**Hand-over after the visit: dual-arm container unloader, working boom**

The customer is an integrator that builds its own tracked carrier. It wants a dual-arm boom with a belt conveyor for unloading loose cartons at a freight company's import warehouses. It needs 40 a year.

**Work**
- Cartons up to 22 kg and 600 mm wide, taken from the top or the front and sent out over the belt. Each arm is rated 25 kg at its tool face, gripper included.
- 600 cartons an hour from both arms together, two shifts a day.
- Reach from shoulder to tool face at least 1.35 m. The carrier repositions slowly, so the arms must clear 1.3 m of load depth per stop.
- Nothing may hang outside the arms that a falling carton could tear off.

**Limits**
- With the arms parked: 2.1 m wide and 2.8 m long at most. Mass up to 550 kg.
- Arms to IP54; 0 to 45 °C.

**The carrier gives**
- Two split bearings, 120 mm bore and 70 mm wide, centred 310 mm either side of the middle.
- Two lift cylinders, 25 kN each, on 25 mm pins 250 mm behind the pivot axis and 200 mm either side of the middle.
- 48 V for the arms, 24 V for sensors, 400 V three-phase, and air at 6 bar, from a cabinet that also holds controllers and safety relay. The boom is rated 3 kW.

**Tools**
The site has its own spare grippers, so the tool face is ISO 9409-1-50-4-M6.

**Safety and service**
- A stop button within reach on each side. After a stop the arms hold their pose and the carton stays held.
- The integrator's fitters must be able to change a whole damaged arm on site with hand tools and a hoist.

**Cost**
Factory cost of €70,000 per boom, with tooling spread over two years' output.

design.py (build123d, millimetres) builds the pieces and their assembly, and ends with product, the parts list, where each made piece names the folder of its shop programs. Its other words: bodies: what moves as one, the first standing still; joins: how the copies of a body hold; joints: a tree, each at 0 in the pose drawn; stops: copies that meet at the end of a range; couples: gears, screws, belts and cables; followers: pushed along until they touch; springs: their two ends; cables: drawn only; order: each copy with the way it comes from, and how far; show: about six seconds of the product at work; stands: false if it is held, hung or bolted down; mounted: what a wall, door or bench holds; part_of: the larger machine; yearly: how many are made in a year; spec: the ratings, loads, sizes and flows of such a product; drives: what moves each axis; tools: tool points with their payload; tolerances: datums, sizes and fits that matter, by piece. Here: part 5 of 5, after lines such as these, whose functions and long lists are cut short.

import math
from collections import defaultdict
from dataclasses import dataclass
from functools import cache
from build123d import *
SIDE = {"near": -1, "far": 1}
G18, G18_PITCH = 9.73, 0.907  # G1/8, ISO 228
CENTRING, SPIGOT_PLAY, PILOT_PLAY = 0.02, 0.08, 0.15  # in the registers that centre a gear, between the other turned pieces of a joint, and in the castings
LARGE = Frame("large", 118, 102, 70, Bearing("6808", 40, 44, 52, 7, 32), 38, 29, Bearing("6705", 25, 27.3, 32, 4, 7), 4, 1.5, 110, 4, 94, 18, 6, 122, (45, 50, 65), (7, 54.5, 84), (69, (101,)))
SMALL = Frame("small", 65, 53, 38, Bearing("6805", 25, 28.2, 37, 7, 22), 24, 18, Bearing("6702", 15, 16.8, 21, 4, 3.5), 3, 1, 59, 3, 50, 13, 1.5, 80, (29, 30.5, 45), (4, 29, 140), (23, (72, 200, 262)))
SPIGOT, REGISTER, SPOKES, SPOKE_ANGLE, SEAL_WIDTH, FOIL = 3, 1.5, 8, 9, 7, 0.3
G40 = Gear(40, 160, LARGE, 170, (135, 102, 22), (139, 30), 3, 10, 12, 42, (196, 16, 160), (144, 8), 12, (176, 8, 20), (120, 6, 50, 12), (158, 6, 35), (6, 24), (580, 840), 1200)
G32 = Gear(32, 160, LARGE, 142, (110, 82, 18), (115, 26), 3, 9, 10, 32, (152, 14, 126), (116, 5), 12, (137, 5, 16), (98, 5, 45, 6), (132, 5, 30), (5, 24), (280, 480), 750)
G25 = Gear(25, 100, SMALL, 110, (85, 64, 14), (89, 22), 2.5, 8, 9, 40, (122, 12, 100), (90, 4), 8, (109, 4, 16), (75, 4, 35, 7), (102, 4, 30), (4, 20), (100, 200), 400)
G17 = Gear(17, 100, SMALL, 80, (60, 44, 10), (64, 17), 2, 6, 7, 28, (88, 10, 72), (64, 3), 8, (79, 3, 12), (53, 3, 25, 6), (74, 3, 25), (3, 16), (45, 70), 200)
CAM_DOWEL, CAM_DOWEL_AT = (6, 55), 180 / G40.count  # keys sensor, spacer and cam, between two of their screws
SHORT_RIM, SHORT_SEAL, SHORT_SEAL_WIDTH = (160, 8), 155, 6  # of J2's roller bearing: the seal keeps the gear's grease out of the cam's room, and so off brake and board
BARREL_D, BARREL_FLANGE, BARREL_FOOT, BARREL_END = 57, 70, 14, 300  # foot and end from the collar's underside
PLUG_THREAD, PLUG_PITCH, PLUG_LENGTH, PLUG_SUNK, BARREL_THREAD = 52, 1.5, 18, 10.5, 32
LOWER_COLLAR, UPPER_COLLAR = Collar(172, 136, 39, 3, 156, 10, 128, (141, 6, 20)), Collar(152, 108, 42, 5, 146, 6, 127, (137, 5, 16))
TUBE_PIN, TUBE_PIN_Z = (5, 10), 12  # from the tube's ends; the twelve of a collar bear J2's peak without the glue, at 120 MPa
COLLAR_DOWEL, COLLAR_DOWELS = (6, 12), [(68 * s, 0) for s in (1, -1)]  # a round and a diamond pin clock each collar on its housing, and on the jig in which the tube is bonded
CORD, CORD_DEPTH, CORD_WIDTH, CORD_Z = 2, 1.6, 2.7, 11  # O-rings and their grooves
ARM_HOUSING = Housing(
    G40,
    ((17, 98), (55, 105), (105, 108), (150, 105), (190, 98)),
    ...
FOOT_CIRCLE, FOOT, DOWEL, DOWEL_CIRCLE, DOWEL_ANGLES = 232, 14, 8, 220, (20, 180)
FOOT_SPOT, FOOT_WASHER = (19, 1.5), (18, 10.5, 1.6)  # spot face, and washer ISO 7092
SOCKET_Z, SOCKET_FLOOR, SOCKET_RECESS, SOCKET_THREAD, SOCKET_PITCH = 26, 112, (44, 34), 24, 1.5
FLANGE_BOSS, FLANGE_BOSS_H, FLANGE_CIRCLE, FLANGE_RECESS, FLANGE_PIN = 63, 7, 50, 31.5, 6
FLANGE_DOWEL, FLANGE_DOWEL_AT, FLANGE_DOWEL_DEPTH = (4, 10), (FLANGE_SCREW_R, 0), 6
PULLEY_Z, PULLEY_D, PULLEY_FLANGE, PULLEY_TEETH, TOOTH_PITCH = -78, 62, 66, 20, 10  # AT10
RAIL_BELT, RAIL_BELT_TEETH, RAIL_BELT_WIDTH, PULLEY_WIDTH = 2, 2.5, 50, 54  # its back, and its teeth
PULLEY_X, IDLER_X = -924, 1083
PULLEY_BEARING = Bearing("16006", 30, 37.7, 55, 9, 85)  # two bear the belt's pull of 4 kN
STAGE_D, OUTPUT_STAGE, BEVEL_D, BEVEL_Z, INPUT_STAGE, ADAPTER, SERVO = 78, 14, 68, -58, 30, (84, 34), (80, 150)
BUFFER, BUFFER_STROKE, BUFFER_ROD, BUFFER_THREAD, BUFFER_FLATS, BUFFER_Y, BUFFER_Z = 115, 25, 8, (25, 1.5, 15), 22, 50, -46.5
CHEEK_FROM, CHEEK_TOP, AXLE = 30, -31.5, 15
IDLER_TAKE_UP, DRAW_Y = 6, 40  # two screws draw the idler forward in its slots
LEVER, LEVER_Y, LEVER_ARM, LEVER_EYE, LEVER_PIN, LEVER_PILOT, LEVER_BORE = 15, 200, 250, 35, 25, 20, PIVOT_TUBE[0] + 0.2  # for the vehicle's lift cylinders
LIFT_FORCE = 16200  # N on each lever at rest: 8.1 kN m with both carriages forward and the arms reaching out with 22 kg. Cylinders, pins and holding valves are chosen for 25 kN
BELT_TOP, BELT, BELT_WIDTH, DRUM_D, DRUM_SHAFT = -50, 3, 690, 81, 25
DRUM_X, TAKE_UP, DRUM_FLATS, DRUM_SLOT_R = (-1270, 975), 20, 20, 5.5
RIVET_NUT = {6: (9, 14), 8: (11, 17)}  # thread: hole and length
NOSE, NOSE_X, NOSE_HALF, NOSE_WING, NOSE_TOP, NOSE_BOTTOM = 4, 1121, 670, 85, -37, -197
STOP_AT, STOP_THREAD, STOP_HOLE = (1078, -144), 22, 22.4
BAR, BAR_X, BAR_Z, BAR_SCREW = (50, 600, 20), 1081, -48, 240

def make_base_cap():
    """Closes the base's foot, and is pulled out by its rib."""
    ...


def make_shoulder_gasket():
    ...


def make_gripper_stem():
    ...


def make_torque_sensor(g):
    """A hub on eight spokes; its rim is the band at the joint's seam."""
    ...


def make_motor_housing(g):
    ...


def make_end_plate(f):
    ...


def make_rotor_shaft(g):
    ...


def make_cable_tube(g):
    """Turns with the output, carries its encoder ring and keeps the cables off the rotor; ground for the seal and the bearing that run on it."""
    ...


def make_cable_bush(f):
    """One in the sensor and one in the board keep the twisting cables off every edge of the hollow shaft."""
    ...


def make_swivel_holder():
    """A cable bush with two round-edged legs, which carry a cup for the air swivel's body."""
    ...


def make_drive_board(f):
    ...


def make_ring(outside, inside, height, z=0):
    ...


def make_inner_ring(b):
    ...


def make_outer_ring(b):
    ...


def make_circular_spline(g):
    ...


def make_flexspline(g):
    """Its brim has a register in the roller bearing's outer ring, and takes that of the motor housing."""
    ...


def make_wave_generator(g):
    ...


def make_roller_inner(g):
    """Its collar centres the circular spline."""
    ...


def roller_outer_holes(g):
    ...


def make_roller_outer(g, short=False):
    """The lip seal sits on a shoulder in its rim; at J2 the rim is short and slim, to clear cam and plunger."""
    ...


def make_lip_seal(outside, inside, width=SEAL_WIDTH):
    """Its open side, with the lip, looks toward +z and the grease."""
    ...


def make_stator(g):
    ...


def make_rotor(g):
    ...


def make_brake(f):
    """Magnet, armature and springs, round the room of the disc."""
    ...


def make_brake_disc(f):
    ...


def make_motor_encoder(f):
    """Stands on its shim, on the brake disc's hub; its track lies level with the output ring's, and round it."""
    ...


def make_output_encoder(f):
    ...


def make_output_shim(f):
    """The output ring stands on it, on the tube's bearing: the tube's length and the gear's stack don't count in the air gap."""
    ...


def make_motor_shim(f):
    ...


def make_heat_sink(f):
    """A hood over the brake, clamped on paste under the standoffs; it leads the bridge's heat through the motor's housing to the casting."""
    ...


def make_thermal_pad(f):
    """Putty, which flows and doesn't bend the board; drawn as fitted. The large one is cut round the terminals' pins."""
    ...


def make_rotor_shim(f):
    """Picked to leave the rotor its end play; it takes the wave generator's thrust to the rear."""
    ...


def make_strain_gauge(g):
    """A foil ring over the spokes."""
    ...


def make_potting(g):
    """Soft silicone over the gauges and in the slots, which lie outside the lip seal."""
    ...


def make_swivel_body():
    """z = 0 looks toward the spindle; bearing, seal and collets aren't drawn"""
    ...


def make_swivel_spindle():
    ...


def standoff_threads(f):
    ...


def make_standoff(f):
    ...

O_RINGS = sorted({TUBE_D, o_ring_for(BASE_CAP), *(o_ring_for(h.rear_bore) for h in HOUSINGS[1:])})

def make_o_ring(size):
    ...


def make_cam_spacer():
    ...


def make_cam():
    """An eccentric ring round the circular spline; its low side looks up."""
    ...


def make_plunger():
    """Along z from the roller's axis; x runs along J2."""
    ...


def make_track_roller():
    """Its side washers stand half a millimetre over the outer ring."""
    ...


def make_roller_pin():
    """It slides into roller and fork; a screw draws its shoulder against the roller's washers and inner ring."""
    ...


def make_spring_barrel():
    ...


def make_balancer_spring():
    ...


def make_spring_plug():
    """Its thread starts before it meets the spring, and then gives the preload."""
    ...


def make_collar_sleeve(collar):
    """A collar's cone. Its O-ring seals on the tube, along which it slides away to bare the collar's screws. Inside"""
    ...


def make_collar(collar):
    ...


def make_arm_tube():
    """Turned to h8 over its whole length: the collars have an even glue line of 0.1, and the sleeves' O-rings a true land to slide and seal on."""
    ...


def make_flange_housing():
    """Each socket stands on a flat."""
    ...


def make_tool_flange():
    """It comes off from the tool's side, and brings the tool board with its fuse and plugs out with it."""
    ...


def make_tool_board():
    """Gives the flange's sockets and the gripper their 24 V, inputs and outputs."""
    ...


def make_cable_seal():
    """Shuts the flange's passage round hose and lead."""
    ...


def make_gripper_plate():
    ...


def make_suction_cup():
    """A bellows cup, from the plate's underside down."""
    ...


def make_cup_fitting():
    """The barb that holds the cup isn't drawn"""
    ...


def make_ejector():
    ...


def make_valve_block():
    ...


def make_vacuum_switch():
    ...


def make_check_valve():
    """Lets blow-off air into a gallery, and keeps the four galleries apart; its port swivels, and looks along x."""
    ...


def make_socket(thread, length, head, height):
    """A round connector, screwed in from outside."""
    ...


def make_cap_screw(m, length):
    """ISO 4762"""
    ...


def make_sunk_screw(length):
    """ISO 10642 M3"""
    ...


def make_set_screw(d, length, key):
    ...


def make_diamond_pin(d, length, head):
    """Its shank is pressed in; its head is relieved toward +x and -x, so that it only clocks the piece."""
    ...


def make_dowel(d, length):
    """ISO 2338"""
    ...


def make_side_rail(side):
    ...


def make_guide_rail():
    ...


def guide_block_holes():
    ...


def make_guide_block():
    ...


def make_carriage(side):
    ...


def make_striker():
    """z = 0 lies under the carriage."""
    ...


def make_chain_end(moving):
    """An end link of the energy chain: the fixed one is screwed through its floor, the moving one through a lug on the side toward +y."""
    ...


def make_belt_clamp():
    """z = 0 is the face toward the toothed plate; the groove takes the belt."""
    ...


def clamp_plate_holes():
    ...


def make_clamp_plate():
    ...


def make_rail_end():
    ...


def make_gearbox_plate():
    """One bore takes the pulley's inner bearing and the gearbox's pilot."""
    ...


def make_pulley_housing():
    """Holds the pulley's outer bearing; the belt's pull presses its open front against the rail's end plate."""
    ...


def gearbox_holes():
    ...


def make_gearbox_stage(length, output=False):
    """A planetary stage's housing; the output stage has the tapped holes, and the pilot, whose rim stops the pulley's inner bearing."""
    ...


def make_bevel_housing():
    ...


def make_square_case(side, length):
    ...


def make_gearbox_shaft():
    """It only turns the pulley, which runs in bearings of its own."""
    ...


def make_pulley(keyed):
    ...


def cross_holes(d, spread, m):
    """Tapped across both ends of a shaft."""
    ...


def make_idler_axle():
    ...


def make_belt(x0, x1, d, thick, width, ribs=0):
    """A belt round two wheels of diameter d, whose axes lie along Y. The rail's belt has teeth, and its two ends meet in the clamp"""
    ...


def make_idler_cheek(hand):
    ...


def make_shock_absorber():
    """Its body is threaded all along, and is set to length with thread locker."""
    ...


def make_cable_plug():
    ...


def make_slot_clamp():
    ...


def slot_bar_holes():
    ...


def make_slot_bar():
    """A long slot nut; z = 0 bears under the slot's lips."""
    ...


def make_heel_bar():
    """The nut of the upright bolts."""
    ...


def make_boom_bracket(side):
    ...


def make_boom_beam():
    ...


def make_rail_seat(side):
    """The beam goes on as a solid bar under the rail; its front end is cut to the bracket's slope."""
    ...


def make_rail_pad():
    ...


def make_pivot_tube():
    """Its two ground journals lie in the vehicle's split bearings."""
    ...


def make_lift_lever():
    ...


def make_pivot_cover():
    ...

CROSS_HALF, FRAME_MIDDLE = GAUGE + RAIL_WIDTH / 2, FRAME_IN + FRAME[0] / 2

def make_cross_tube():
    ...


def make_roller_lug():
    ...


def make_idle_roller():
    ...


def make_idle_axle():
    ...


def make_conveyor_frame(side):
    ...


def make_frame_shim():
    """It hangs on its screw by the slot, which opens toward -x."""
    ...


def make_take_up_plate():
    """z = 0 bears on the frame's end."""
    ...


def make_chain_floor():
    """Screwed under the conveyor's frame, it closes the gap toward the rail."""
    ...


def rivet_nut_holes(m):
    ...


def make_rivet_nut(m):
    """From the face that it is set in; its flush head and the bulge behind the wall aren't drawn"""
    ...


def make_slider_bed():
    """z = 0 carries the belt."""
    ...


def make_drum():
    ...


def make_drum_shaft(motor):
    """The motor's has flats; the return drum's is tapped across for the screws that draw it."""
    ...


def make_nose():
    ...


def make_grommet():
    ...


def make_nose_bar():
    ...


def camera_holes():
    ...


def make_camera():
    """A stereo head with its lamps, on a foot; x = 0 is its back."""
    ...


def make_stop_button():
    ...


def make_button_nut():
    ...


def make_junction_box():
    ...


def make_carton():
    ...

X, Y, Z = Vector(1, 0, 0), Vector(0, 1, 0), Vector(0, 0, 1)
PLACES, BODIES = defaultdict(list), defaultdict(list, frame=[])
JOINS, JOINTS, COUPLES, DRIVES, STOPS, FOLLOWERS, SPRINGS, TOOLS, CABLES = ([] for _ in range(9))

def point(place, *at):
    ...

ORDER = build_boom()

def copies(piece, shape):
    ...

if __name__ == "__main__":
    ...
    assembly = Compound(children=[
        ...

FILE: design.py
        *copies("O-ring 109", make_o_ring(109)),  # O-ring 109
        *copies("O-ring 120", make_o_ring(120)),  # O-ring 120
        *copies("O-ring 125", make_o_ring(125)),  # O-ring 125
        *copies("O-ring 139", make_o_ring(139)),  # O-ring 139
        *copies("O-ring 182", make_o_ring(182)),  # O-ring 182
        *copies("O-ring 187", make_o_ring(187)),  # O-ring 187
        *copies("Base cap", make_base_cap()),  # Base cap
        *copies("Shoulder gasket", make_shoulder_gasket()),  # Shoulder gasket
        *copies("Lower collar sleeve", make_collar_sleeve(LOWER_COLLAR)),  # Lower collar sleeve
        *copies("Upper collar sleeve", make_collar_sleeve(UPPER_COLLAR)),  # Upper collar sleeve
        *copies("Tool board", make_tool_board()),  # Tool board
        *copies("Cable seal", make_cable_seal()),  # Cable seal
        *copies("Lower collar", make_collar(LOWER_COLLAR)),  # Lower collar
        *copies("Upper collar", make_collar(UPPER_COLLAR)),  # Upper collar
        *copies("Upper arm tube", make_arm_tube()),  # Upper arm tube
        *copies("Tool flange", make_tool_flange()),  # Tool flange
        *copies("Flange housing", make_flange_housing()),  # Flange housing
        *copies("Base torque sensor", make_torque_sensor(G40)),  # Base torque sensor
        *copies("Shoulder torque sensor", make_torque_sensor(G40)),  # Shoulder torque sensor
        *copies("Elbow torque sensor", make_torque_sensor(G32)),  # Elbow torque sensor
        *copies("Forearm torque sensor", make_torque_sensor(G25)),  # Forearm torque sensor
        *copies("Wrist torque sensor", make_torque_sensor(G25)),  # Wrist torque sensor
        *copies("Flange torque sensor", make_torque_sensor(G17)),  # Flange torque sensor
        *copies("Motor housing 40", make_motor_housing(G40)),  # Motor housing 40
        *copies("Rotor shaft 40", make_rotor_shaft(G40)),  # Rotor shaft 40
        *copies("Cable tube 40", make_cable_tube(G40)),  # Cable tube 40
        *copies("Circular spline 40", make_circular_spline(G40)),  # Circular spline 40
        *copies("Flexspline 40", make_flexspline(G40)),  # Flexspline 40
        *copies("Wave generator 40", make_wave_generator(G40)),  # Wave generator 40
        *copies("Stator 40", make_stator(G40)),  # Stator 40
        *copies("Rotor 40", make_rotor(G40)),  # Rotor 40
        *copies("Crossed roller bearing 40 inner ring", make_roller_inner(G40)),  # Crossed roller bearing 40 inner ring
        *copies("Crossed roller bearing 40 outer ring", make_roller_outer(G40)),  # Crossed roller bearing 40 outer ring
        *copies("Lip seal 40", make_lip_seal(G40.seal, G40.spline[0])),  # Lip seal 40
        *copies("Strain gauge bridge 40", make_strain_gauge(G40)),  # Strain gauge bridge 40
        *copies("Potting 40", make_potting(G40)),  # Potting 40
        *copies("Motor housing 32", make_motor_housing(G32)),  # Motor housing 32
        *copies("Rotor shaft 32", make_rotor_shaft(G32)),  # Rotor shaft 32
        *copies("Cable tube 32", make_cable_tube(G32)),  # Cable tube 32

        *copies("Circular spline 32", make_circular_spline(G32)),  # Circular spline 32
        *copies("Flexspline 32", make_flexspline(G32)),  # Flexspline 32
        *copies("Wave generator 32", make_wave_generator(G32)),  # Wave generator 32
        *copies("Stator 32", make_stator(G32)),  # Stator 32
        *copies("Rotor 32", make_rotor(G32)),  # Rotor 32
        *copies("Crossed roller bearing 32 inner ring", make_roller_inner(G32)),  # Crossed roller bearing 32 inner ring
        *copies("Crossed roller bearing 32 outer ring", make_roller_outer(G32)),  # Crossed roller bearing 32 outer ring
        *copies("Lip seal 32", make_lip_seal(G32.seal, G32.spline[0])),  # Lip seal 32
        *copies("Strain gauge bridge 32", make_strain_gauge(G32)),  # Strain gauge bridge 32
        *copies("Potting 32", make_potting(G32)),  # Potting 32
        *copies("Motor housing 25", make_motor_housing(G25)),  # Motor housing 25
        *copies("Rotor shaft 25", make_rotor_shaft(G25)),  # Rotor shaft 25
        *copies("Cable tube 25", make_cable_tube(G25)),  # Cable tube 25
        *copies("Circular spline 25", make_circular_spline(G25)),  # Circular spline 25
        *copies("Flexspline 25", make_flexspline(G25)),  # Flexspline 25
        *copies("Wave generator 25", make_wave_generator(G25)),  # Wave generator 25
        *copies("Stator 25", make_stator(G25)),  # Stator 25
        *copies("Rotor 25", make_rotor(G25)),  # Rotor 25
        *copies("Crossed roller bearing 25 inner ring", make_roller_inner(G25)),  # Crossed roller bearing 25 inner ring
        *copies("Crossed roller bearing 25 outer ring", make_roller_outer(G25)),  # Crossed roller bearing 25 outer ring
        *copies("Lip seal 25", make_lip_seal(G25.seal, G25.spline[0])),  # Lip seal 25
        *copies("Strain gauge bridge 25", make_strain_gauge(G25)),  # Strain gauge bridge 25
        *copies("Potting 25", make_potting(G25)),  # Potting 25
        *copies("Motor housing 17", make_motor_housing(G17)),  # Motor housing 17
        *copies("Rotor shaft 17", make_rotor_shaft(G17)),  # Rotor shaft 17
        *copies("Cable tube 17", make_cable_tube(G17)),  # Cable tube 17
        *copies("Circular spline 17", make_circular_spline(G17)),  # Circular spline 17
        *copies("Flexspline 17", make_flexspline(G17)),  # Flexspline 17
        *copies("Wave generator 17", make_wave_generator(G17)),  # Wave generator 17
        *copies("Stator 17", make_stator(G17)),  # Stator 17
        *copies("Rotor 17", make_rotor(G17)),  # Rotor 17
        *copies("Crossed roller bearing 17 inner ring", make_roller_inner(G17)),  # Crossed roller bearing 17 inner ring
        *copies("Crossed roller bearing 17 outer ring", make_roller_outer(G17)),  # Crossed roller bearing 17 outer ring
        *copies("Lip seal 17", make_lip_seal(G17.seal, G17.spline[0])),  # Lip seal 17
        *copies("Strain gauge bridge 17", make_strain_gauge(G17)),  # Strain gauge bridge 17
        *copies("Potting 17", make_potting(G17)),  # Potting 17
        *copies("End plate large", make_end_plate(LARGE)),  # End plate large
        *copies("Drive board large", make_drive_board(LARGE)),  # Drive board large
        *copies("Cable bush large", make_cable_bush(LARGE)),  # Cable bush large
        *copies("Rotor shim large", make_rotor_shim(LARGE)),  # Rotor shim large
        *copies("Tube seal large", make_lip_seal(LARGE.tube_bearing.outside, LARGE.tube - CENTRING, LARGE.tube_seal)),  # Tube seal large
        *copies("Brake large", make_brake(LARGE)),  # Brake large
        *copies("Brake disc large", make_brake_disc(LARGE)),  # Brake disc large
        *copies("Motor encoder ring large", make_motor_encoder(LARGE)),  # Motor encoder ring large
        *copies("Output encoder ring large", make_output_encoder(LARGE)),  # Output encoder ring large
        *copies("Motor ring shim large", make_motor_shim(LARGE)),  # Motor ring shim large
        *copies("Output ring shim large", make_output_shim(LARGE)),  # Output ring shim large
        *copies("Heat sink large", make_heat_sink(LARGE)),  # Heat sink large
        *copies("Thermal pad large", make_thermal_pad(LARGE)),  # Thermal pad large
        *copies("Bearing 6808 inner ring", make_inner_ring(LARGE.bearing)),  # Bearing 6808 inner ring
        *copies("Bearing 6808 outer ring", make_outer_ring(LARGE.bearing)),  # Bearing 6808 outer ring
        *copies("Bearing 6705 inner ring", make_inner_ring(LARGE.tube_bearing)),  # Bearing 6705 inner ring
        *copies("Bearing 6705 outer ring", make_outer_ring(LARGE.tube_bearing)),  # Bearing 6705 outer ring
        *copies("Standoff M4", make_standoff(LARGE)),  # Standoff M4
        *copies("End plate small", make_end_plate(SMALL)),  # End plate small
        *copies("Drive board small", make_drive_board(SMALL)),  # Drive board small
        *copies("Cable bush small", make_cable_bush(SMALL)),  # Cable bush small
        *copies("Swivel holder", make_swivel_holder()),  # Swivel holder
        *copies("Air swivel body", make_swivel_body()),  # Air swivel body
        *copies("Air swivel spindle", make_swivel_spindle()),  # Air swivel spindle
        *copies("Rotor shim small", make_rotor_shim(SMALL)),  # Rotor shim small
        *copies("Tube seal small", make_lip_seal(SMALL.tube_bearing.outside, SMALL.tube - CENTRING, SMALL.tube_seal)),  # Tube seal small
        *copies("Brake small", make_brake(SMALL)),  # Brake small
        *copies("Brake disc small", make_brake_disc(SMALL)),  # Brake disc small
        *copies("Motor encoder ring small", make_motor_encoder(SMALL)),  # Motor encoder ring small
        *copies("Output encoder ring small", make_output_encoder(SMALL)),  # Output encoder ring small
        *copies("Motor ring shim small", make_motor_shim(SMALL)),  # Motor ring shim small
        *copies("Output ring shim small", make_output_shim(SMALL)),  # Output ring shim small
        *copies("Heat sink small", make_heat_sink(SMALL)),  # Heat sink small
        *copies("Thermal pad small", make_thermal_pad(SMALL)),  # Thermal pad small
        *copies("Bearing 6805 inner ring", make_inner_ring(SMALL.bearing)),  # Bearing 6805 inner ring
        *copies("Bearing 6805 outer ring", make_outer_ring(SMALL.bearing)),  # Bearing 6805 outer ring
        *copies("Bearing 6702 inner ring", make_inner_ring(SMALL.tube_bearing)),  # Bearing 6702 inner ring
        *copies("Bearing 6702 outer ring", make_outer_ring(SMALL.tube_bearing)),  # Bearing 6702 outer ring
        *copies("Standoff M3", make_standoff(SMALL)),  # Standoff M3
        *copies("Lip seal shoulder", make_lip_seal(ARM_HOUSING.mouth[0], G40.spline[0])),  # Lip seal shoulder
        *copies("Lip seal shoulder bearing", make_lip_seal(SHORT_SEAL, G40.spline[0], SHORT_SEAL_WIDTH)),  # Lip seal shoulder bearing
        *copies("Crossed roller bearing shoulder inner ring", make_roller_inner(G40)),  # Crossed roller bearing shoulder inner ring
        *copies("Crossed roller bearing shoulder outer ring", make_roller_outer(G40, short=True)),  # Crossed roller bearing shoulder outer ring
        *copies("Cam spacer", make_cam_spacer()),  # Cam spacer
        *copies("Balancer cam", make_cam()),  # Balancer cam
        *copies("Plunger", make_plunger()),  # Plunger
        *copies("Spring barrel", make_spring_barrel()),  # Spring barrel
        *copies("Balancer spring", make_balancer_spring()),  # Balancer spring
        *copies("Spring plug", make_spring_plug()),  # Spring plug
        *copies("Track roller", make_track_roller()),  # Track roller
        *copies("Roller pin", make_roller_pin()),  # Roller pin
        *copies("Guide screw", make_set_screw(8, 12, 5)),  # Guide screw
        *copies("Base connector", make_socket(SOCKET_THREAD, 14, 30, 9)),  # Base connector
        *copies("Tool socket", make_socket(8, 7, 12, 5)),  # Tool socket
        *copies("Gripper stem", make_gripper_stem()),  # Gripper stem
        *copies("Gripper plate", make_gripper_plate()),  # Gripper plate
        *copies("Suction cup", make_suction_cup()),  # Suction cup
        *copies("Cup fitting", make_cup_fitting()),  # Cup fitting
        *copies("Port plug", make_set_screw(G18, 8, 6)),  # Port plug
        *copies("Ejector", make_ejector()),  # Ejector
        *copies("Valve block", make_valve_block()),  # Valve block
        *copies("Vacuum switch", make_vacuum_switch()),  # Vacuum switch
        *copies("Check valve", make_check_valve()),  # Check valve
        *copies("Near side rail", make_side_rail(-1)),  # Near side rail
        *copies("Far side rail", make_side_rail(1)),  # Far side rail
        *copies("Guide rail", make_guide_rail()),  # Guide rail
        *copies("Guide block", make_guide_block()),  # Guide block
        *copies("Near carriage plate", make_carriage(-1)),  # Near carriage plate
        *copies("Far carriage plate", make_carriage(1)),  # Far carriage plate
        *copies("Belt clamp", make_belt_clamp()),  # Belt clamp
        *copies("Clamp plate", make_clamp_plate()),  # Clamp plate
        *copies("Rail belt", make_belt(PULLEY_X, IDLER_X, PULLEY_D, RAIL_BELT, RAIL_BELT_WIDTH)),  # Rail belt
        *copies("Drive pulley", make_pulley(True)),  # Drive pulley
        *copies("Idler pulley", make_pulley(False)),  # Idler pulley
        *copies("Idler axle", make_idler_axle()),  # Idler axle
        *copies("Left idler cheek", make_idler_cheek(1)),  # Left idler cheek
        *copies("Right idler cheek", make_idler_cheek(-1)),  # Right idler cheek
        *copies("Rail end plate", make_rail_end()),  # Rail end plate
        *copies("Gearbox plate", make_gearbox_plate()),  # Gearbox plate
        *copies("Pulley housing", make_pulley_housing()),  # Pulley housing
        *copies("Bearing 16006 inner ring", make_inner_ring(PULLEY_BEARING)),  # Bearing 16006 inner ring
        *copies("Bearing 16006 outer ring", make_outer_ring(PULLEY_BEARING)),  # Bearing 16006 outer ring
        *copies("Gearbox output stage", make_gearbox_stage(OUTPUT_STAGE, True)),  # Gearbox output stage
        *copies("Gearbox bevel housing", make_bevel_housing()),  # Gearbox bevel housing
        *copies("Gearbox input stage", make_gearbox_stage(INPUT_STAGE)),  # Gearbox input stage
        *copies("Motor adapter", make_square_case(*ADAPTER)),  # Motor adapter
        *copies("Rail servo motor", make_square_case(*SERVO)),  # Rail servo motor
        *copies("Gearbox shaft", make_gearbox_shaft()),  # Gearbox shaft
        *copies("Shock absorber", make_shock_absorber()),  # Shock absorber
        *copies("Striker", make_striker()),  # Striker
        *copies("Energy chain", make_chain_end(True)),  # Energy chain
        *copies("Chain anchor", make_chain_end(False)),  # Chain anchor
        *copies("Chain floor", make_chain_floor()),  # Chain floor
        *copies("Heel bar", make_heel_bar()),  # Heel bar
        *copies("Slot clamp", make_slot_clamp()),  # Slot clamp
        *copies("Slot nut bar", make_slot_bar()),  # Slot nut bar
        *copies("Near boom bracket", make_boom_bracket(-1)),  # Near boom bracket
        *copies("Far boom bracket", make_boom_bracket(1)),  # Far boom bracket
        *copies("Boom beam", make_boom_beam()),  # Boom beam
        *copies("Near rail seat", make_rail_seat(-1)),  # Near rail seat
        *copies("Far rail seat", make_rail_seat(1)),  # Far rail seat
        *copies("Rail pad", make_rail_pad()),  # Rail pad
        *copies("Lift lever", make_lift_lever()),  # Lift lever
        *copies("Pivot tube", make_pivot_tube()),  # Pivot tube
        *copies("Pivot cover", make_pivot_cover()),  # Pivot cover
        *copies("Cross tube", make_cross_tube()),  # Cross tube
        *copies("Roller lug", make_roller_lug()),  # Roller lug
        *copies("Carrying roller", make_idle_roller()),  # Carrying roller
        *copies("Carrying roller axle", make_idle_axle()),  # Carrying roller axle
        *copies("Junction box", make_junction_box()),  # Junction box
        *copies("Near conveyor frame", make_conveyor_frame(-1)),  # Near conveyor frame
        *copies("Far conveyor frame", make_conveyor_frame(1)),  # Far conveyor frame
        *copies("Frame shim pack", make_frame_shim()),  # Frame shim pack
        *copies("Slider bed", make_slider_bed()),  # Slider bed
        *copies("Drum motor shell", make_drum()),  # Drum motor shell
        *copies("Drum motor shaft", make_drum_shaft(True)),  # Drum motor shaft
        *copies("Return drum", make_drum()),  # Return drum
        *copies("Return drum shaft", make_drum_shaft(False)),  # Return drum shaft
        *copies("Take-up plate", make_take_up_plate()),  # Take-up plate
        *copies("Conveyor belt", make_belt(*DRUM_X, DRUM_D, BELT, BELT_WIDTH, 9)),  # Conveyor belt
        *copies("Nose", make_nose()),  # Nose
        *copies("Nose bar", make_nose_bar()),  # Nose bar
        *copies("Bar spacer", make_ring(12, 6.4, NOSE_X - BAR_X)),  # Bar spacer
        *copies("Camera", make_camera()),  # Camera
        *copies("Stop button", make_stop_button()),  # Stop button
        *copies("Stop button nut", make_button_nut()),  # Stop button nut
        *copies("Carton", make_carton()),  # Carton
        *copies("Cable plug", make_cable_plug()),  # Cable plug
        *copies("Foot washer", make_ring(*FOOT_WASHER)),  # Foot washer
        *copies("Rivet nut M6", make_rivet_nut(6)),  # Rivet nut M6
        *copies("Rivet nut M8", make_rivet_nut(8)),  # Rivet nut M8
        *copies("Cover screw", make_sunk_screw(12)),  # Cover screw
        *copies("Ring screw", make_sunk_screw(10)),  # Ring screw
        *copies("Port screw", make_sunk_screw(6)),  # Port screw
        *copies("Dowel 3x16", make_dowel(*G17.dowel)),  # Dowel 3x16
        *copies("Dowel 4x10", make_dowel(*FLANGE_DOWEL)),  # Dowel 4x10
        *copies("Dowel 4x20", make_dowel(*G25.dowel)),  # Dowel 4x20
        *copies("Dowel 5x10", make_dowel(*TUBE_PIN)),  # Dowel 5x10
        *copies("Dowel 5x24", make_dowel(*G32.dowel)),  # Dowel 5x24
        *copies("Dowel 6x12", make_dowel(*COLLAR_DOWEL)),  # Dowel 6x12
        *copies("Dowel 6x24", make_dowel(*G40.dowel)),  # Dowel 6x24
        *copies("Dowel 6x55", make_dowel(*CAM_DOWEL)),  # Dowel 6x55
        *copies("Diamond pin 6x12", make_diamond_pin(FLANGE_PIN, 12, 6)),  # Diamond pin 6x12
        *copies("Grommet", make_grommet()),  # Grommet
        *copies("Dowel 8x20", make_dowel(DOWEL, 20)),  # Dowel 8x20
        *copies("Screw M3x8", make_cap_screw(3, 8)),  # Screw M3x8
        *copies("Screw M3x10", make_cap_screw(3, 10)),  # Screw M3x10
        *copies("Screw M3x12", make_cap_screw(3, 12)),  # Screw M3x12
        *copies("Screw M3x25", make_cap_screw(3, 25)),  # Screw M3x25
        *copies("Screw M4x8", make_cap_screw(4, 8)),  # Screw M4x8
        *copies("Screw M4x12", make_cap_screw(4, 12)),  # Screw M4x12
        *copies("Screw M4x16", make_cap_screw(4, 16)),  # Screw M4x16
        *copies("Screw M4x30", make_cap_screw(4, 30)),  # Screw M4x30
        *copies("Screw M4x35", make_cap_screw(4, 35)),  # Screw M4x35
        *copies("Screw M5x12", make_cap_screw(5, 12)),  # Screw M5x12
        *copies("Screw M5x16", make_cap_screw(5, 16)),  # Screw M5x16
        *copies("Screw M5x20", make_cap_screw(5, 20)),  # Screw M5x20
        *copies("Screw M5x25", make_cap_screw(5, 25)),  # Screw M5x25
        *copies("Screw M5x30", make_cap_screw(5, 30)),  # Screw M5x30
        *copies("Screw M5x45", make_cap_screw(5, 45)),  # Screw M5x45
        *copies("Screw M6x16", make_cap_screw(6, 16)),  # Screw M6x16
        *copies("Screw M6x20", make_cap_screw(6, 20)),  # Screw M6x20
        *copies("Screw M6x25", make_cap_screw(6, 25)),  # Screw M6x25
        *copies("Screw M6x35", make_cap_screw(6, 35)),  # Screw M6x35
        *copies("Screw M6x45", make_cap_screw(6, 45)),  # Screw M6x45
        *copies("Screw M6x50", make_cap_screw(6, 50)),  # Screw M6x50
        *copies("Screw M6x60", make_cap_screw(6, 60)),  # Screw M6x60
        *copies("Screw M6x100", make_cap_screw(6, 100)),  # Screw M6x100
        *copies("Screw M8x16", make_cap_screw(8, 16)),  # Screw M8x16
        *copies("Screw M8x20", make_cap_screw(8, 20)),  # Screw M8x20
        *copies("Screw M8x25", make_cap_screw(8, 25)),  # Screw M8x25
        *copies("Screw M8x40", make_cap_screw(8, 40)),  # Screw M8x40
        *copies("Screw M8x60", make_cap_screw(8, 60)),  # Screw M8x60
        *copies("Screw M8x80", make_cap_screw(8, 80)),  # Screw M8x80
        *copies("Screw M10x35", make_cap_screw(10, 35)),  # Screw M10x35
        *copies("Screw M10x110", make_cap_screw(10, 110)),  # Screw M10x110
    ])

# ---------------------------------------------------------------- the product

NAVY, SILVER, DARK, GREY = "#27345a paint", "#d3d6d8 paint", "#38393b paint", "#c5d3d9 paint"
CAST, BAR_STOCK, STEEL = "aluminium A356", "aluminium 6061-T6", "structural steel S355"


def made(folder, material, finish, **more):
    return {"folder": folder, "material": material, "finish": finish, **more}


def bought(name, material, finish, grams, holes=(), **more):
    threads = [thread for each in holes for thread in each.threads()]
    return {"bought": name, "material": material, "finish": finish, "grams": round(grams, 1), **({"threads": threads} if threads else {}), **more}


def stud(d, pitch, length, start=0):
    return [{"male": True, "d": d, "pitch": pitch, "from": [0, 0, start], "to": [0, 0, -length]}]


def bore_thread(d, pitch, z0, z1):
    return [{"male": False, "d": d, "pitch": pitch, "from": [0, 0, z0], "to": [0, 0, z1]}]


GEARMOTOR = "servo gearmotor 400 V 750 W 2.4 N m with 2.5 N m brake and absolute encoder, right-angle planetary gearbox 10:1"
GUIDE, IDLER = "profile rail guide size 25 (HGR25 with HGH25CA blocks)", "flanged idler pulley AT10 20 teeth, 50 wide, with bearings and cross-tapped axle"
DRUM_MOTOR, RETURN_DRUM = "drum motor 81 x 702, 400 V 120 W, 0.5 m/s, crowned and lagged, shaft with flats 20", "return drum 81 x 702 with ball bearings, shaft cross-tapped M8"
ROLLER, CUP = "conveyor roller 30 x 704 with ball bearings, axle ends 8", "bellows suction cup 52 mm with G1/8 fitting and filter"
AIR_SWIVEL = "in-line rotary union for air, 10 bar, ball bearing, two 6 mm push-in ports, bore 3.5"

# Screws in metal go in with medium thread locker, which also seals them; port threads with thread sealant; the flanges of joints and collars on liquid gasket.
# The lip seals are turned to size by a seal maker.
PIECES = {
    "Base": made("base", CAST, SILVER),
    "Shoulder": made("shoulder", CAST, NAVY),
    "Upper arm housing": made("upper_arm_housing", CAST, NAVY),
    "Elbow housing": made("elbow_housing", CAST, NAVY),
    "Forearm root": made("forearm_root", CAST, NAVY),
    "Forearm": made("forearm", CAST, NAVY),
    "Hand housing": made("hand_housing", CAST, NAVY),
    **{name: made(name.lower().replace(" ", "_"), "PA12", NAVY) for name in ("Shoulder cap", "Upper arm cover", "Elbow cover", "Forearm root cover", "Wrist cover", "Hand cover")},
    "Lower collar sleeve": made("lower_collar_sleeve", "PA12", SILVER),
    "Upper collar sleeve": made("upper_collar_sleeve", "PA12", SILVER),
    "Base cap": made("base_cap", "PA12", "white plastic"),
    "Shoulder gasket": made("shoulder_gasket", "foam", "black rubber"),  # closed-cell EPDM
    "Tool board": made("tool_board", "FR4", "green"),
    **{name: made(name.lower().replace(" ", "_"), BAR_STOCK, "aluminium") for name in ("Shoulder ring", "Lower collar", "Upper collar", "Upper arm tube", "Flange housing", "Tool flange", "Cam spacer")},
    "Base torque sensor": made("torque_sensor_40", "aluminium 7075-T6", NAVY),
    "Shoulder torque sensor": made("torque_sensor_40", "aluminium 7075-T6", NAVY),
    "Elbow torque sensor": made("torque_sensor_32", "aluminium 7075-T6", NAVY),
    "Forearm torque sensor": made("torque_sensor_25", "aluminium 7075-T6", NAVY),
    "Wrist torque sensor": made("torque_sensor_25", "aluminium 7075-T6", SILVER),
    "Flange torque sensor": made("torque_sensor_17", "aluminium 7075-T6", "aluminium"),
    "Balancer cam": made("balancer_cam", "bearing steel 100Cr6", "steel"),
    "Plunger": made("plunger", "alloy steel 42CrMo4", "steel"),
    "Spring barrel": made("spring_barrel", "aluminium 7075-T6", "aluminium", threads=bore_thread(PLUG_THREAD, PLUG_PITCH, BARREL_END, BARREL_END - BARREL_THREAD)),
    "Balancer spring": bought("die spring ISO 10243 extra heavy 50 x 254, 153 N/mm, free length 254", "spring steel", "yellow paint", 1750),
    "Spring plug": made("spring_plug", "free-cutting steel 11SMnPb30", "blackened steel", threads=stud(PLUG_THREAD, PLUG_PITCH, 0, PLUG_LENGTH)),
    "Track roller": bought("yoke track roller NUTR1542, 15 x 42 x 19", "bearing steel", "steel", 160),
    "Roller pin": made("roller_pin", "alloy steel 42CrMo4", "steel"),
    "Guide screw": {"bought": "ISO4026 M8x12"},
    "Lip seal shoulder": bought("rotary lip seal 135 x 190 x 7", "rubber NBR", "black rubber", 70),
    "Lip seal shoulder bearing": bought("rotary lip seal 135 x 155 x 6", "rubber NBR", "black rubber", 25),
    "Base connector": bought("hybrid connector M24: motor bus 48 V 40 A, logic and stop lines 48 V 4 A, earth, CAN and 6 mm air", "brass", "nickel", 70, threads=stud(SOCKET_THREAD, SOCKET_PITCH, 14)),
    "Tool socket": bought("M8 socket, 8 pins: 24 V 3 A, 3 inputs, 3 outputs", "brass", "nickel", 6, threads=stud(8, 1, 7)),
    "Cable seal": bought("multi-hole sealing insert for a 14 mm bore, holes 6 and 4", "rubber NBR", "black rubber", 1.5),
    "Swivel holder": made("swivel_holder", "PA12", "white plastic"),
    "Air swivel body": bought(AIR_SWIVEL, "brass", "nickel", 11),
    "Air swivel spindle": bought(AIR_SWIVEL, "brass", "nickel", 5),
    "Cover screw": bought("countersunk thread-forming screw for plastics 3 x 12", "steel", "blackened steel", 0.7, threads=stud(3, -1.3, 12, -1.9)),
    "Ring screw": {"bought": "ISO10642 M3x10"},
    "Port screw": {"bought": "ISO10642 M3x6"},
    "Foot washer": bought("washer ISO 7092 M10, 10.5 x 18 x 1.6, 300 HV", "steel", "zinc steel", 2),
    **{name: {"bought": name.replace("Dowel", "ISO2338")} for name in PLACES if name.startswith("Dowel ")},
    "Diamond pin 6x12": bought("diamond dowel pin 6 x 12, hardened and ground", "steel", "steel", 2.4),
    "Gripper stem": made("gripper_stem", CAST, DARK),
    "Gripper plate": made("gripper_plate", BAR_STOCK, DARK),
    "Suction cup": bought(CUP, "TPU", "#4f9c5c plastic", 22),
    "Cup fitting": bought(CUP, "aluminium", "aluminium", 6, threads=stud(G18, G18_PITCH, 0, 6)),
    "Port plug": bought("pipe plug DIN 906 G1/8", "brass", "nickel", 3, threads=stud(G18, G18_PITCH, 8)),
    "Ejector": bought("two-channel multistage vacuum ejector with non-return valves, silencer and port seals, 6 bar, 75 kPa", "PA6-GF30", "#2c2c2e plastic", 130),
    "Valve block": bought("valve block 24 V 2 W: suction valve normally open, blow-off valve normally closed with four 4 mm outlets, four switch inputs", "PA6-GF30", "black plastic", 90),
    "Vacuum switch": bought("vacuum switch 24 V, M5 port", "PA6-GF30", "black plastic", 14, threads=stud(5, 0.8, 4.5)),
    "Check valve": bought("swivel elbow check valve, 4 mm push-in to M5, spring loaded to open at 1.5 bar", "brass", "black plastic", 12, threads=stud(5, 0.8, 4.5)),
    **{name: made(name.lower().replace(" ", "_"), BAR_STOCK, "aluminium") for name in ("Near carriage plate", "Far carriage plate", "Belt clamp", "Rail end plate", "Striker")},
    **{name: made(name.lower().replace(" ", "_"), BAR_STOCK, "black paint") for name in ("Gearbox plate", "Pulley housing", "Left idler cheek", "Right idler cheek")},
    "Take-up plate": made("take_up_plate", BAR_STOCK, "aluminium"),
    "Heel bar": made("heel_bar", STEEL, "zinc steel"),
    "Slot clamp": made("slot_clamp", "mild steel S235", "#56646a paint"),
    "Cable plug": made("cable_plug", "rubber EPDM", "black rubber"),
    "Guide rail": bought(GUIDE, "bearing steel", "steel", 6100),
    "Guide block": bought(GUIDE, "bearing steel", "steel", 510, guide_block_holes()),
    "Slot nut bar": bought("slot nut bar for slot 8, 250 long, 5 x M8", "steel", "zinc steel", 240, slot_bar_holes()),
    "Shock absorber": bought("self-compensating hydraulic shock absorber, body M25x1.5, 130 long, stroke 25, 90 J, thread lock", "steel", "blackened steel", 300, threads=stud(*BUFFER_THREAD, BUFFER - BUFFER_STROKE)),
    "Energy chain": bought("moving end link with strain relief, for an energy chain 16 x 15 inside, R48", "PA6-GF30", "black plastic", 18),
    "Chain anchor": bought("fixed end link with strain relief, for an energy chain 16 x 15 inside", "PA6-GF30", "black plastic", 10),
    "Carrying roller": bought(ROLLER, "steel", "zinc steel", 750),
    "Carrying roller axle": bought(ROLLER, "steel", "zinc steel", 650),
    "Rail belt": bought("toothed belt AT10, 50 wide, steel cords", "TPU", "#b9bcbe plastic", 1250),
    "Clamp plate": bought("toothed clamp plate AT10 50, 160 long, 6 x M6", "aluminium", "aluminium", 200, clamp_plate_holes()),
    "Drive pulley": bought("flanged pulley AT10 20 teeth, 50 wide, with two 30 mm journals, bore 20 with keyway", "steel", "steel", 1100),
    "Idler pulley": bought(IDLER, "aluminium", "aluminium", 380),
    "Idler axle": bought(IDLER, "steel", "steel", 330, cross_holes(AXLE, DRAW_Y, 6)),
    "Gearbox output stage": bought(GEARMOTOR, "steel", "#2d50b4 paint", 700, gearbox_holes()),
    "Gearbox bevel housing": bought(GEARMOTOR, "steel", "steel", 1400),
    "Gearbox input stage": bought(GEARMOTOR, "steel", "#2d50b4 paint", 800),
    "Motor adapter": bought(GEARMOTOR, "aluminium", "aluminium", 400),
    "Rail servo motor": bought(GEARMOTOR, "aluminium", "black paint", 3100),
    "Gearbox shaft": bought(GEARMOTOR, "steel", "steel", 220),
    **{name: made(name.lower().replace(" ", "_"), STEEL, GREY) for name in ("Near boom bracket", "Far boom bracket", "Boom beam", "Near rail seat", "Far rail seat", "Rail pad")},
    **{name: made(name.lower().replace(" ", "_"), STEEL, GREY) for name in ("Pivot tube", "Lift lever", "Pivot cover", "Cross tube", "Roller lug")},
    **{name: made(name.lower().replace(" ", "_"), "aluminium 6063-T6", "aluminium") for name in ("Near side rail", "Far side rail", "Near conveyor frame", "Far conveyor frame", "Chain floor")},
    **{f"Rivet nut M{m}": bought(f"rivet nut M{m}, flush head, {d} x {length}", "steel", "zinc steel", 0.6 * m, rivet_nut_holes(m)) for m, (d, length) in RIVET_NUT.items()},
    "Slider bed": made("slider_bed", "galvanised steel DX51D", "zinc steel"),
    "Frame shim pack": bought("pack of slotted shims 35 x 30, slot 9, leaves of 0.2 to 3, picked to fit", "stainless steel", "stainless steel", 54),
    "Drum motor shell": bought(DRUM_MOTOR, "steel", "black rubber", 4600),
    "Drum motor shaft": bought(DRUM_MOTOR, "steel", "steel", 5200),
    "Return drum": bought(RETURN_DRUM, "steel", "zinc steel", 3900),
    "Return drum shaft": bought(RETURN_DRUM, "steel", "steel", 3100, cross_holes(DRUM_SHAFT, FRAME_MIDDLE, 8)),
    "Conveyor belt": bought("conveyor belt 690 x 3, rubber on polyester fabric, grooved lengthwise", "rubber NBR", "#3a3b3e rubber", 11000),
    "Nose": made("nose", "mild steel S235", "#202124 paint"),
    "Nose bar": made("nose_bar", "acetal (POM)", "#3f56a8 plastic"),
    "Bar spacer": bought("spacer sleeve 12 x 6.4 x 40", "aluminium", "black paint", 9),

    "Camera": bought("stereo depth camera with LED lamps, 24 V 12 W, Ethernet", "aluminium", "black paint", 900, camera_holes()),
    "Grommet": bought("cable grommet for a 16 mm hole, bore 8", "rubber NBR", "black rubber", 2),
    "Stop button": bought("emergency stop button 22 mm, two normally closed contacts, 24 V", "PA6", "#c22630 plastic", 40, threads=stud(STOP_THREAD, 1, 14)),
    "Stop button nut": bought("ring nut M22x1", "PA6", "black plastic", 3, threads=bore_thread(STOP_THREAD, 1, 0, 5)),
    "Junction box": bought("junction box IP65 with glands, terminals and earth stud, 400 V 16 A and 48 V 40 A", "aluminium", GREY, 550),
    "Carton": bought("carton 300 x 248 x 280", "card", "#d6b076 paint", 350, prop=True),
    **{name: {"bought": name.replace("Screw", "ISO4762")} for name in PLACES if name.startswith("Screw ")},
    **{f"O-ring {size}": {"bought": f"ORING {size}x{CORD}", "material": "rubber NBR"} for size in O_RINGS},
}
for b in (LARGE.bearing, LARGE.tube_bearing, SMALL.bearing, SMALL.tube_bearing, PULLEY_BEARING):
    for ring, share in (("inner", 0.4), ("outer", 0.6)):
        PIECES[f"Bearing {b.name} {ring} ring"] = bought(f"ball bearing {b.name}-2RS, {b.bore} x {b.outside} x {b.width}", "bearing steel", "steel", share * b.grams)
for f, (brake, encoder, pad, pairs) in ((LARGE, (620, 40, 8, (64, 32))), (SMALL, (140, 16, 1, (32, 32)))):
    brake_name, encoder_name = f"spring-applied brake 48 V {f.brake_torque} N m, {f.name}", f"two-track nonius magnet ring for an iC-MU absolute encoder, {f.name}"
    PIECES |= {
        f"End plate {f.name}": made(f"end_plate_{f.name}", BAR_STOCK, "aluminium"),
        f"Cable bush {f.name}": made(f"cable_bush_{f.name}", "PA12", "white plastic"),
        f"Drive board {f.name}": made(f"drive_board_{f.name}", "FR4", "green"),
        f"Heat sink {f.name}": made(f"heat_sink_{f.name}", BAR_STOCK, "aluminium"),
        f"Thermal pad {f.name}": bought(f"thermal pad of silicone putty, 6 W/m K, 3.5 thick, insulating, die-cut, {f.name}", "silicone", "#8fa3b8 rubber", pad),
        f"Motor ring shim {f.name}": bought(f"shim ring {f.seat} x {math.ceil(f.bearing.race)}, picked from a set 0.2 to 0.8 thick", "spring steel", "steel", f.seat / 28),
        f"Output ring shim {f.name}": bought(f"shim ring for the inner ring of bearing {f.tube_bearing.name}, picked from a set 0.2 to 0.8 thick", "spring steel", "steel", f.tube / 80),
        f"Rotor shim {f.name}": bought(f"shim ring for the outer ring of bearing {f.bearing.name}, picked from a set 0.7 to 1.2 thick", "spring steel", "steel", 2),
        f"Tube seal {f.name}": bought(f"rotary lip seal G {f.tube} x {f.tube_bearing.outside} x {f.tube_seal}", "rubber NBR", "black rubber", f.tube / 12),
        f"Brake {f.name}": bought(brake_name, "steel", "blackened steel", 0.85 * brake),
        f"Brake disc {f.name}": bought(brake_name, "steel", "steel", 0.15 * brake),
        f"Motor encoder ring {f.name}": bought(f"{encoder_name}, motor side, {pairs[0]} pole pairs", "stainless steel", "#5a4636 plastic", encoder),
        f"Output encoder ring {f.name}": bought(f"{encoder_name}, output side, {pairs[1]} pole pairs", "stainless steel", "#5a4636 plastic", 0.4 * encoder),
        f"Standoff M{f.post_m}": bought(f"hexagon standoff M{f.post_m} x {f.post}, long stud", "steel", "zinc steel", f.post_m**2 / 2.2, threads=standoff_threads(f)),
    }
SHOULDER_ROLLERS = "crossed roller bearing 103 x 170 x 30 with registers for the gear"
PIECES["Crossed roller bearing shoulder inner ring"] = bought(SHOULDER_ROLLERS, "bearing steel", "steel", 1350)
PIECES["Crossed roller bearing shoulder outer ring"] = bought(SHOULDER_ROLLERS, "bearing steel", "steel", 1650, roller_outer_holes(G40)[:1])
for g, (gear, wave, rollers, motor, potting) in ((G40, (1900, 630, 3300, 1500, 50)), (G32, (1000, 330, 1950, 1150, 22)), (G25, (440, 145, 950, 420, 12)), (G17, (160, 35, 370, 290, 6))):
    gear_name = f"strain wave gear SHG-{g.size}-{g.ratio}, size {g.size}, ratio {g.ratio}:1"
    roller_name = f"crossed roller bearing {g.spline[1] + 1} x {g.outside} x {g.rollers[1]} with registers for the gear and a seat for the seal"
    motor_name = f"frameless motor {g.frame.stator} x {g.stator}, 48 V {g.watts} W"
    PIECES |= {
        f"Motor housing {g.size}": made(f"motor_housing_{g.size}", BAR_STOCK, "aluminium"),
        f"Rotor shaft {g.size}": made(f"rotor_shaft_{g.size}", "alloy steel 42CrMo4", "steel"),
        f"Cable tube {g.size}": made(f"cable_tube_{g.size}", "stainless steel 304", "stainless steel"),
        f"Circular spline {g.size}": bought(gear_name, "steel", "steel", 0.75 * (gear - wave)),
        f"Flexspline {g.size}": bought(gear_name, "steel", "steel", 0.25 * (gear - wave)),
        f"Wave generator {g.size}": bought(gear_name, "steel", "steel", wave),
        f"Crossed roller bearing {g.size} inner ring": bought(roller_name, "bearing steel", "steel", 0.45 * rollers),
        f"Crossed roller bearing {g.size} outer ring": bought(roller_name, "bearing steel", "steel", 0.55 * rollers, roller_outer_holes(g)[:1]),
        f"Stator {g.size}": bought(motor_name, "electrical steel", "copper", 0.72 * motor),
        f"Rotor {g.size}": bought(motor_name, "steel", "blackened steel", 0.28 * motor),
        f"Lip seal {g.size}": bought(f"rotary lip seal {g.spline[0]} x {g.seal} x {SEAL_WIDTH}", "rubber NBR", "black rubber", g.size),
        f"Strain gauge bridge {g.size}": bought(f"strain gauge full bridge 1 kohm on foil, size {g.size}", "polyimide", "#b8742a plastic", g.size / 50),
        f"Potting {g.size}": bought(f"two-part silicone potting compound, Shore 20 A, for sensor {g.size}", "silicone", "grey rubber", potting),
    }


def move(seconds, belt, **arms):
    to = {"conveyor": math.degrees(belt / (DRUM_D / 2 + BELT)), "carton": belt}
    for arm, (rail, *angles) in arms.items():
        flip = -SIDE[arm]
        to[f"{arm} rail"] = rail
        to |= {f"{arm} J{k + 1}": flip * angle for k, angle in enumerate(angles)}
    return {"move": to, "seconds": seconds}


PICK, LIFT, PLACE, REST = (880, -8, 30, -28, 0, -2, -8), (500, 15, 0, -8, 20, 8, 30), (-100, 52, 8, 22, 0, -30, 52), (0, 0, 0, 0, 0, 0, 0)

product = {
    "name": "Dual-arm container unloading robot",
    "yearly": 40,
    "pieces": PIECES,
    "bodies": dict(BODIES),
    "joins": JOINS,
    "joints": JOINTS,
    "stops": STOPS,
    "couples": COUPLES,
    "followers": FOLLOWERS,
    "springs": SPRINGS,
    # At full reach with 22 kg on the cups J2 asks 670 N m, of which the balancer's spring (5.4 kN on a throw of 12.5) takes 67.
    # A carton's middle lies 140 further out: for that moment J2, J3 and J5 are about a tenth over their lasting torque, which is a mean over the cycle, and under their peak by a quarter or more.
    "drives": DRIVES,
    "tools": TOOLS,
    # Supply, from the cabinet on the vehicle, which is left out with its fuses, contactors, safety relay and braking resistors.
    # It comes to each junction box, and for the arm goes on through the energy chain to the base connector, whose shell earths the arm.
    # - Motor bus, 48 V behind a 40 A fuse and a contactor, with the braking resistor on the arm's side of it: two cores of 6 mm2 (red, black) on XT60 plugs, to J1, J2 and J3.
    #   On J3's board a 15 A fuse feeds the wrist: a pair of 1.5 mm2 (black) on XT30 plugs, to J4, J5 and J6. The controller keeps the arm under 1900 W and the wrist under 700.
    # - Control lead (violet, six cores of 0.34 mm2; from J4 on CAN is a pair of 0.14), from board to board and on to the tool board, pin for pin on like plugs: KEEP, KEEP, STOP, ground, CANH, CANL.
    #   KEEP, 48 V behind a 3.15 A fuse, is always on; it feeds controllers, encoders and the tool board.
    #   STOP, 48 V behind a 3.15 A fuse and the safety relay, is the only feed of the brake coils and of the gate drivers' enable; a controller can only switch these off.
    #   On the tool board its pin is open.
    # - Each drive board: three-phase bridge (50 A peak on the large, 20 A on the small) to its stator (orange), low-side switch to its brake (red),
    #   bridge input from its torque sensor (grey), and under it an iC-MU chip over each encoder ring, which gives 17 to 19 bit.
    #   The bridge's loss (15 W and 5 W at the lasting torque) goes through thermal pads into the heat sink; a thermistor at the transistors cuts the current back from 100 C on.
    # - The tool board has three converters behind its fuse, each limiting its own current: 24 V 3 A for the two flange sockets (grey, three inputs and three outputs each),
    #   24 V 0.3 A for the valve block (black, two outputs) with its four vacuum switches (four inputs), and 3.3 V for itself. They share no line, so a short at a socket leaves the gripper at work.
    # - Cores: three of 4 mm2 to a large stator, six of 0.5 to a small one, two to a brake, four to a torque sensor, three to a vacuum switch, eight to a socket or the valve block.
    # - Air at 6 bar: base connector, blue hose with a swivel in each wrist joint, valve block, ejectors. The suction valve is open without current, and a stop cuts neither the air nor KEEP, so the carton stays held.
    #   To let go, it shuts and the blow-off valve feeds each of the four galleries through a 4 mm hose and a check valve, which the vacuum alone can't open.
    # - 400 V to the junction boxes, whose studs earth the boom: each rail servo with its brake (orange, 6 A peak; encoder green) and the drum motor (grey, 0.4 A).
    # - 24 V and Ethernet to the camera (green). Both stop buttons (black, two channels) drop the safety relay: STOP, the motor bus and 400 V go off, and all brakes fall in.
    "cables": CABLES,
    "order": ORDER,
    "show": [
        move(1.5, 400, near=PICK, far=PLACE),
        move(1.2, 700, near=LIFT, far=REST),
        move(1.5, 1000, near=PLACE, far=PICK),
        move(1.2, 1000, near=REST, far=LIFT),
        move(1.0, 1000, near=REST, far=REST),
    ],
    "stands": False,
    "mounted": ["Pivot tube-1"],  # its journals lie in the vehicle's bearings, and the lift cylinders hold its levers; the boom is held level
    "part_of": "tracked carrier vehicle",
    "tolerances": {"together": [["Lower collar", "Upper arm tube"], ["Upper collar", "Upper arm tube"], ["Gearbox plate", "Pulley housing"]]},
    # volts and IP number are the arms'; rails and conveyor run on 400 V
    "spec": {
        "grams": 460000, "volts": 48, "watts": 3000, "ip": 54, "mates": [["Tool flange-1", "PCD 50"], ["Tool flange-2", "PCD 50"]],
        "loads": [{"on": f"Lift lever-{k}", "newtons": LIFT_FORCE, "way": list(-Z), "at": list(point(place, -LEVER_ARM, -LEVER_PIN / 2, LEVER / 2))} for k, place in enumerate(PLACES["Lift lever"], 1)],
    },
}
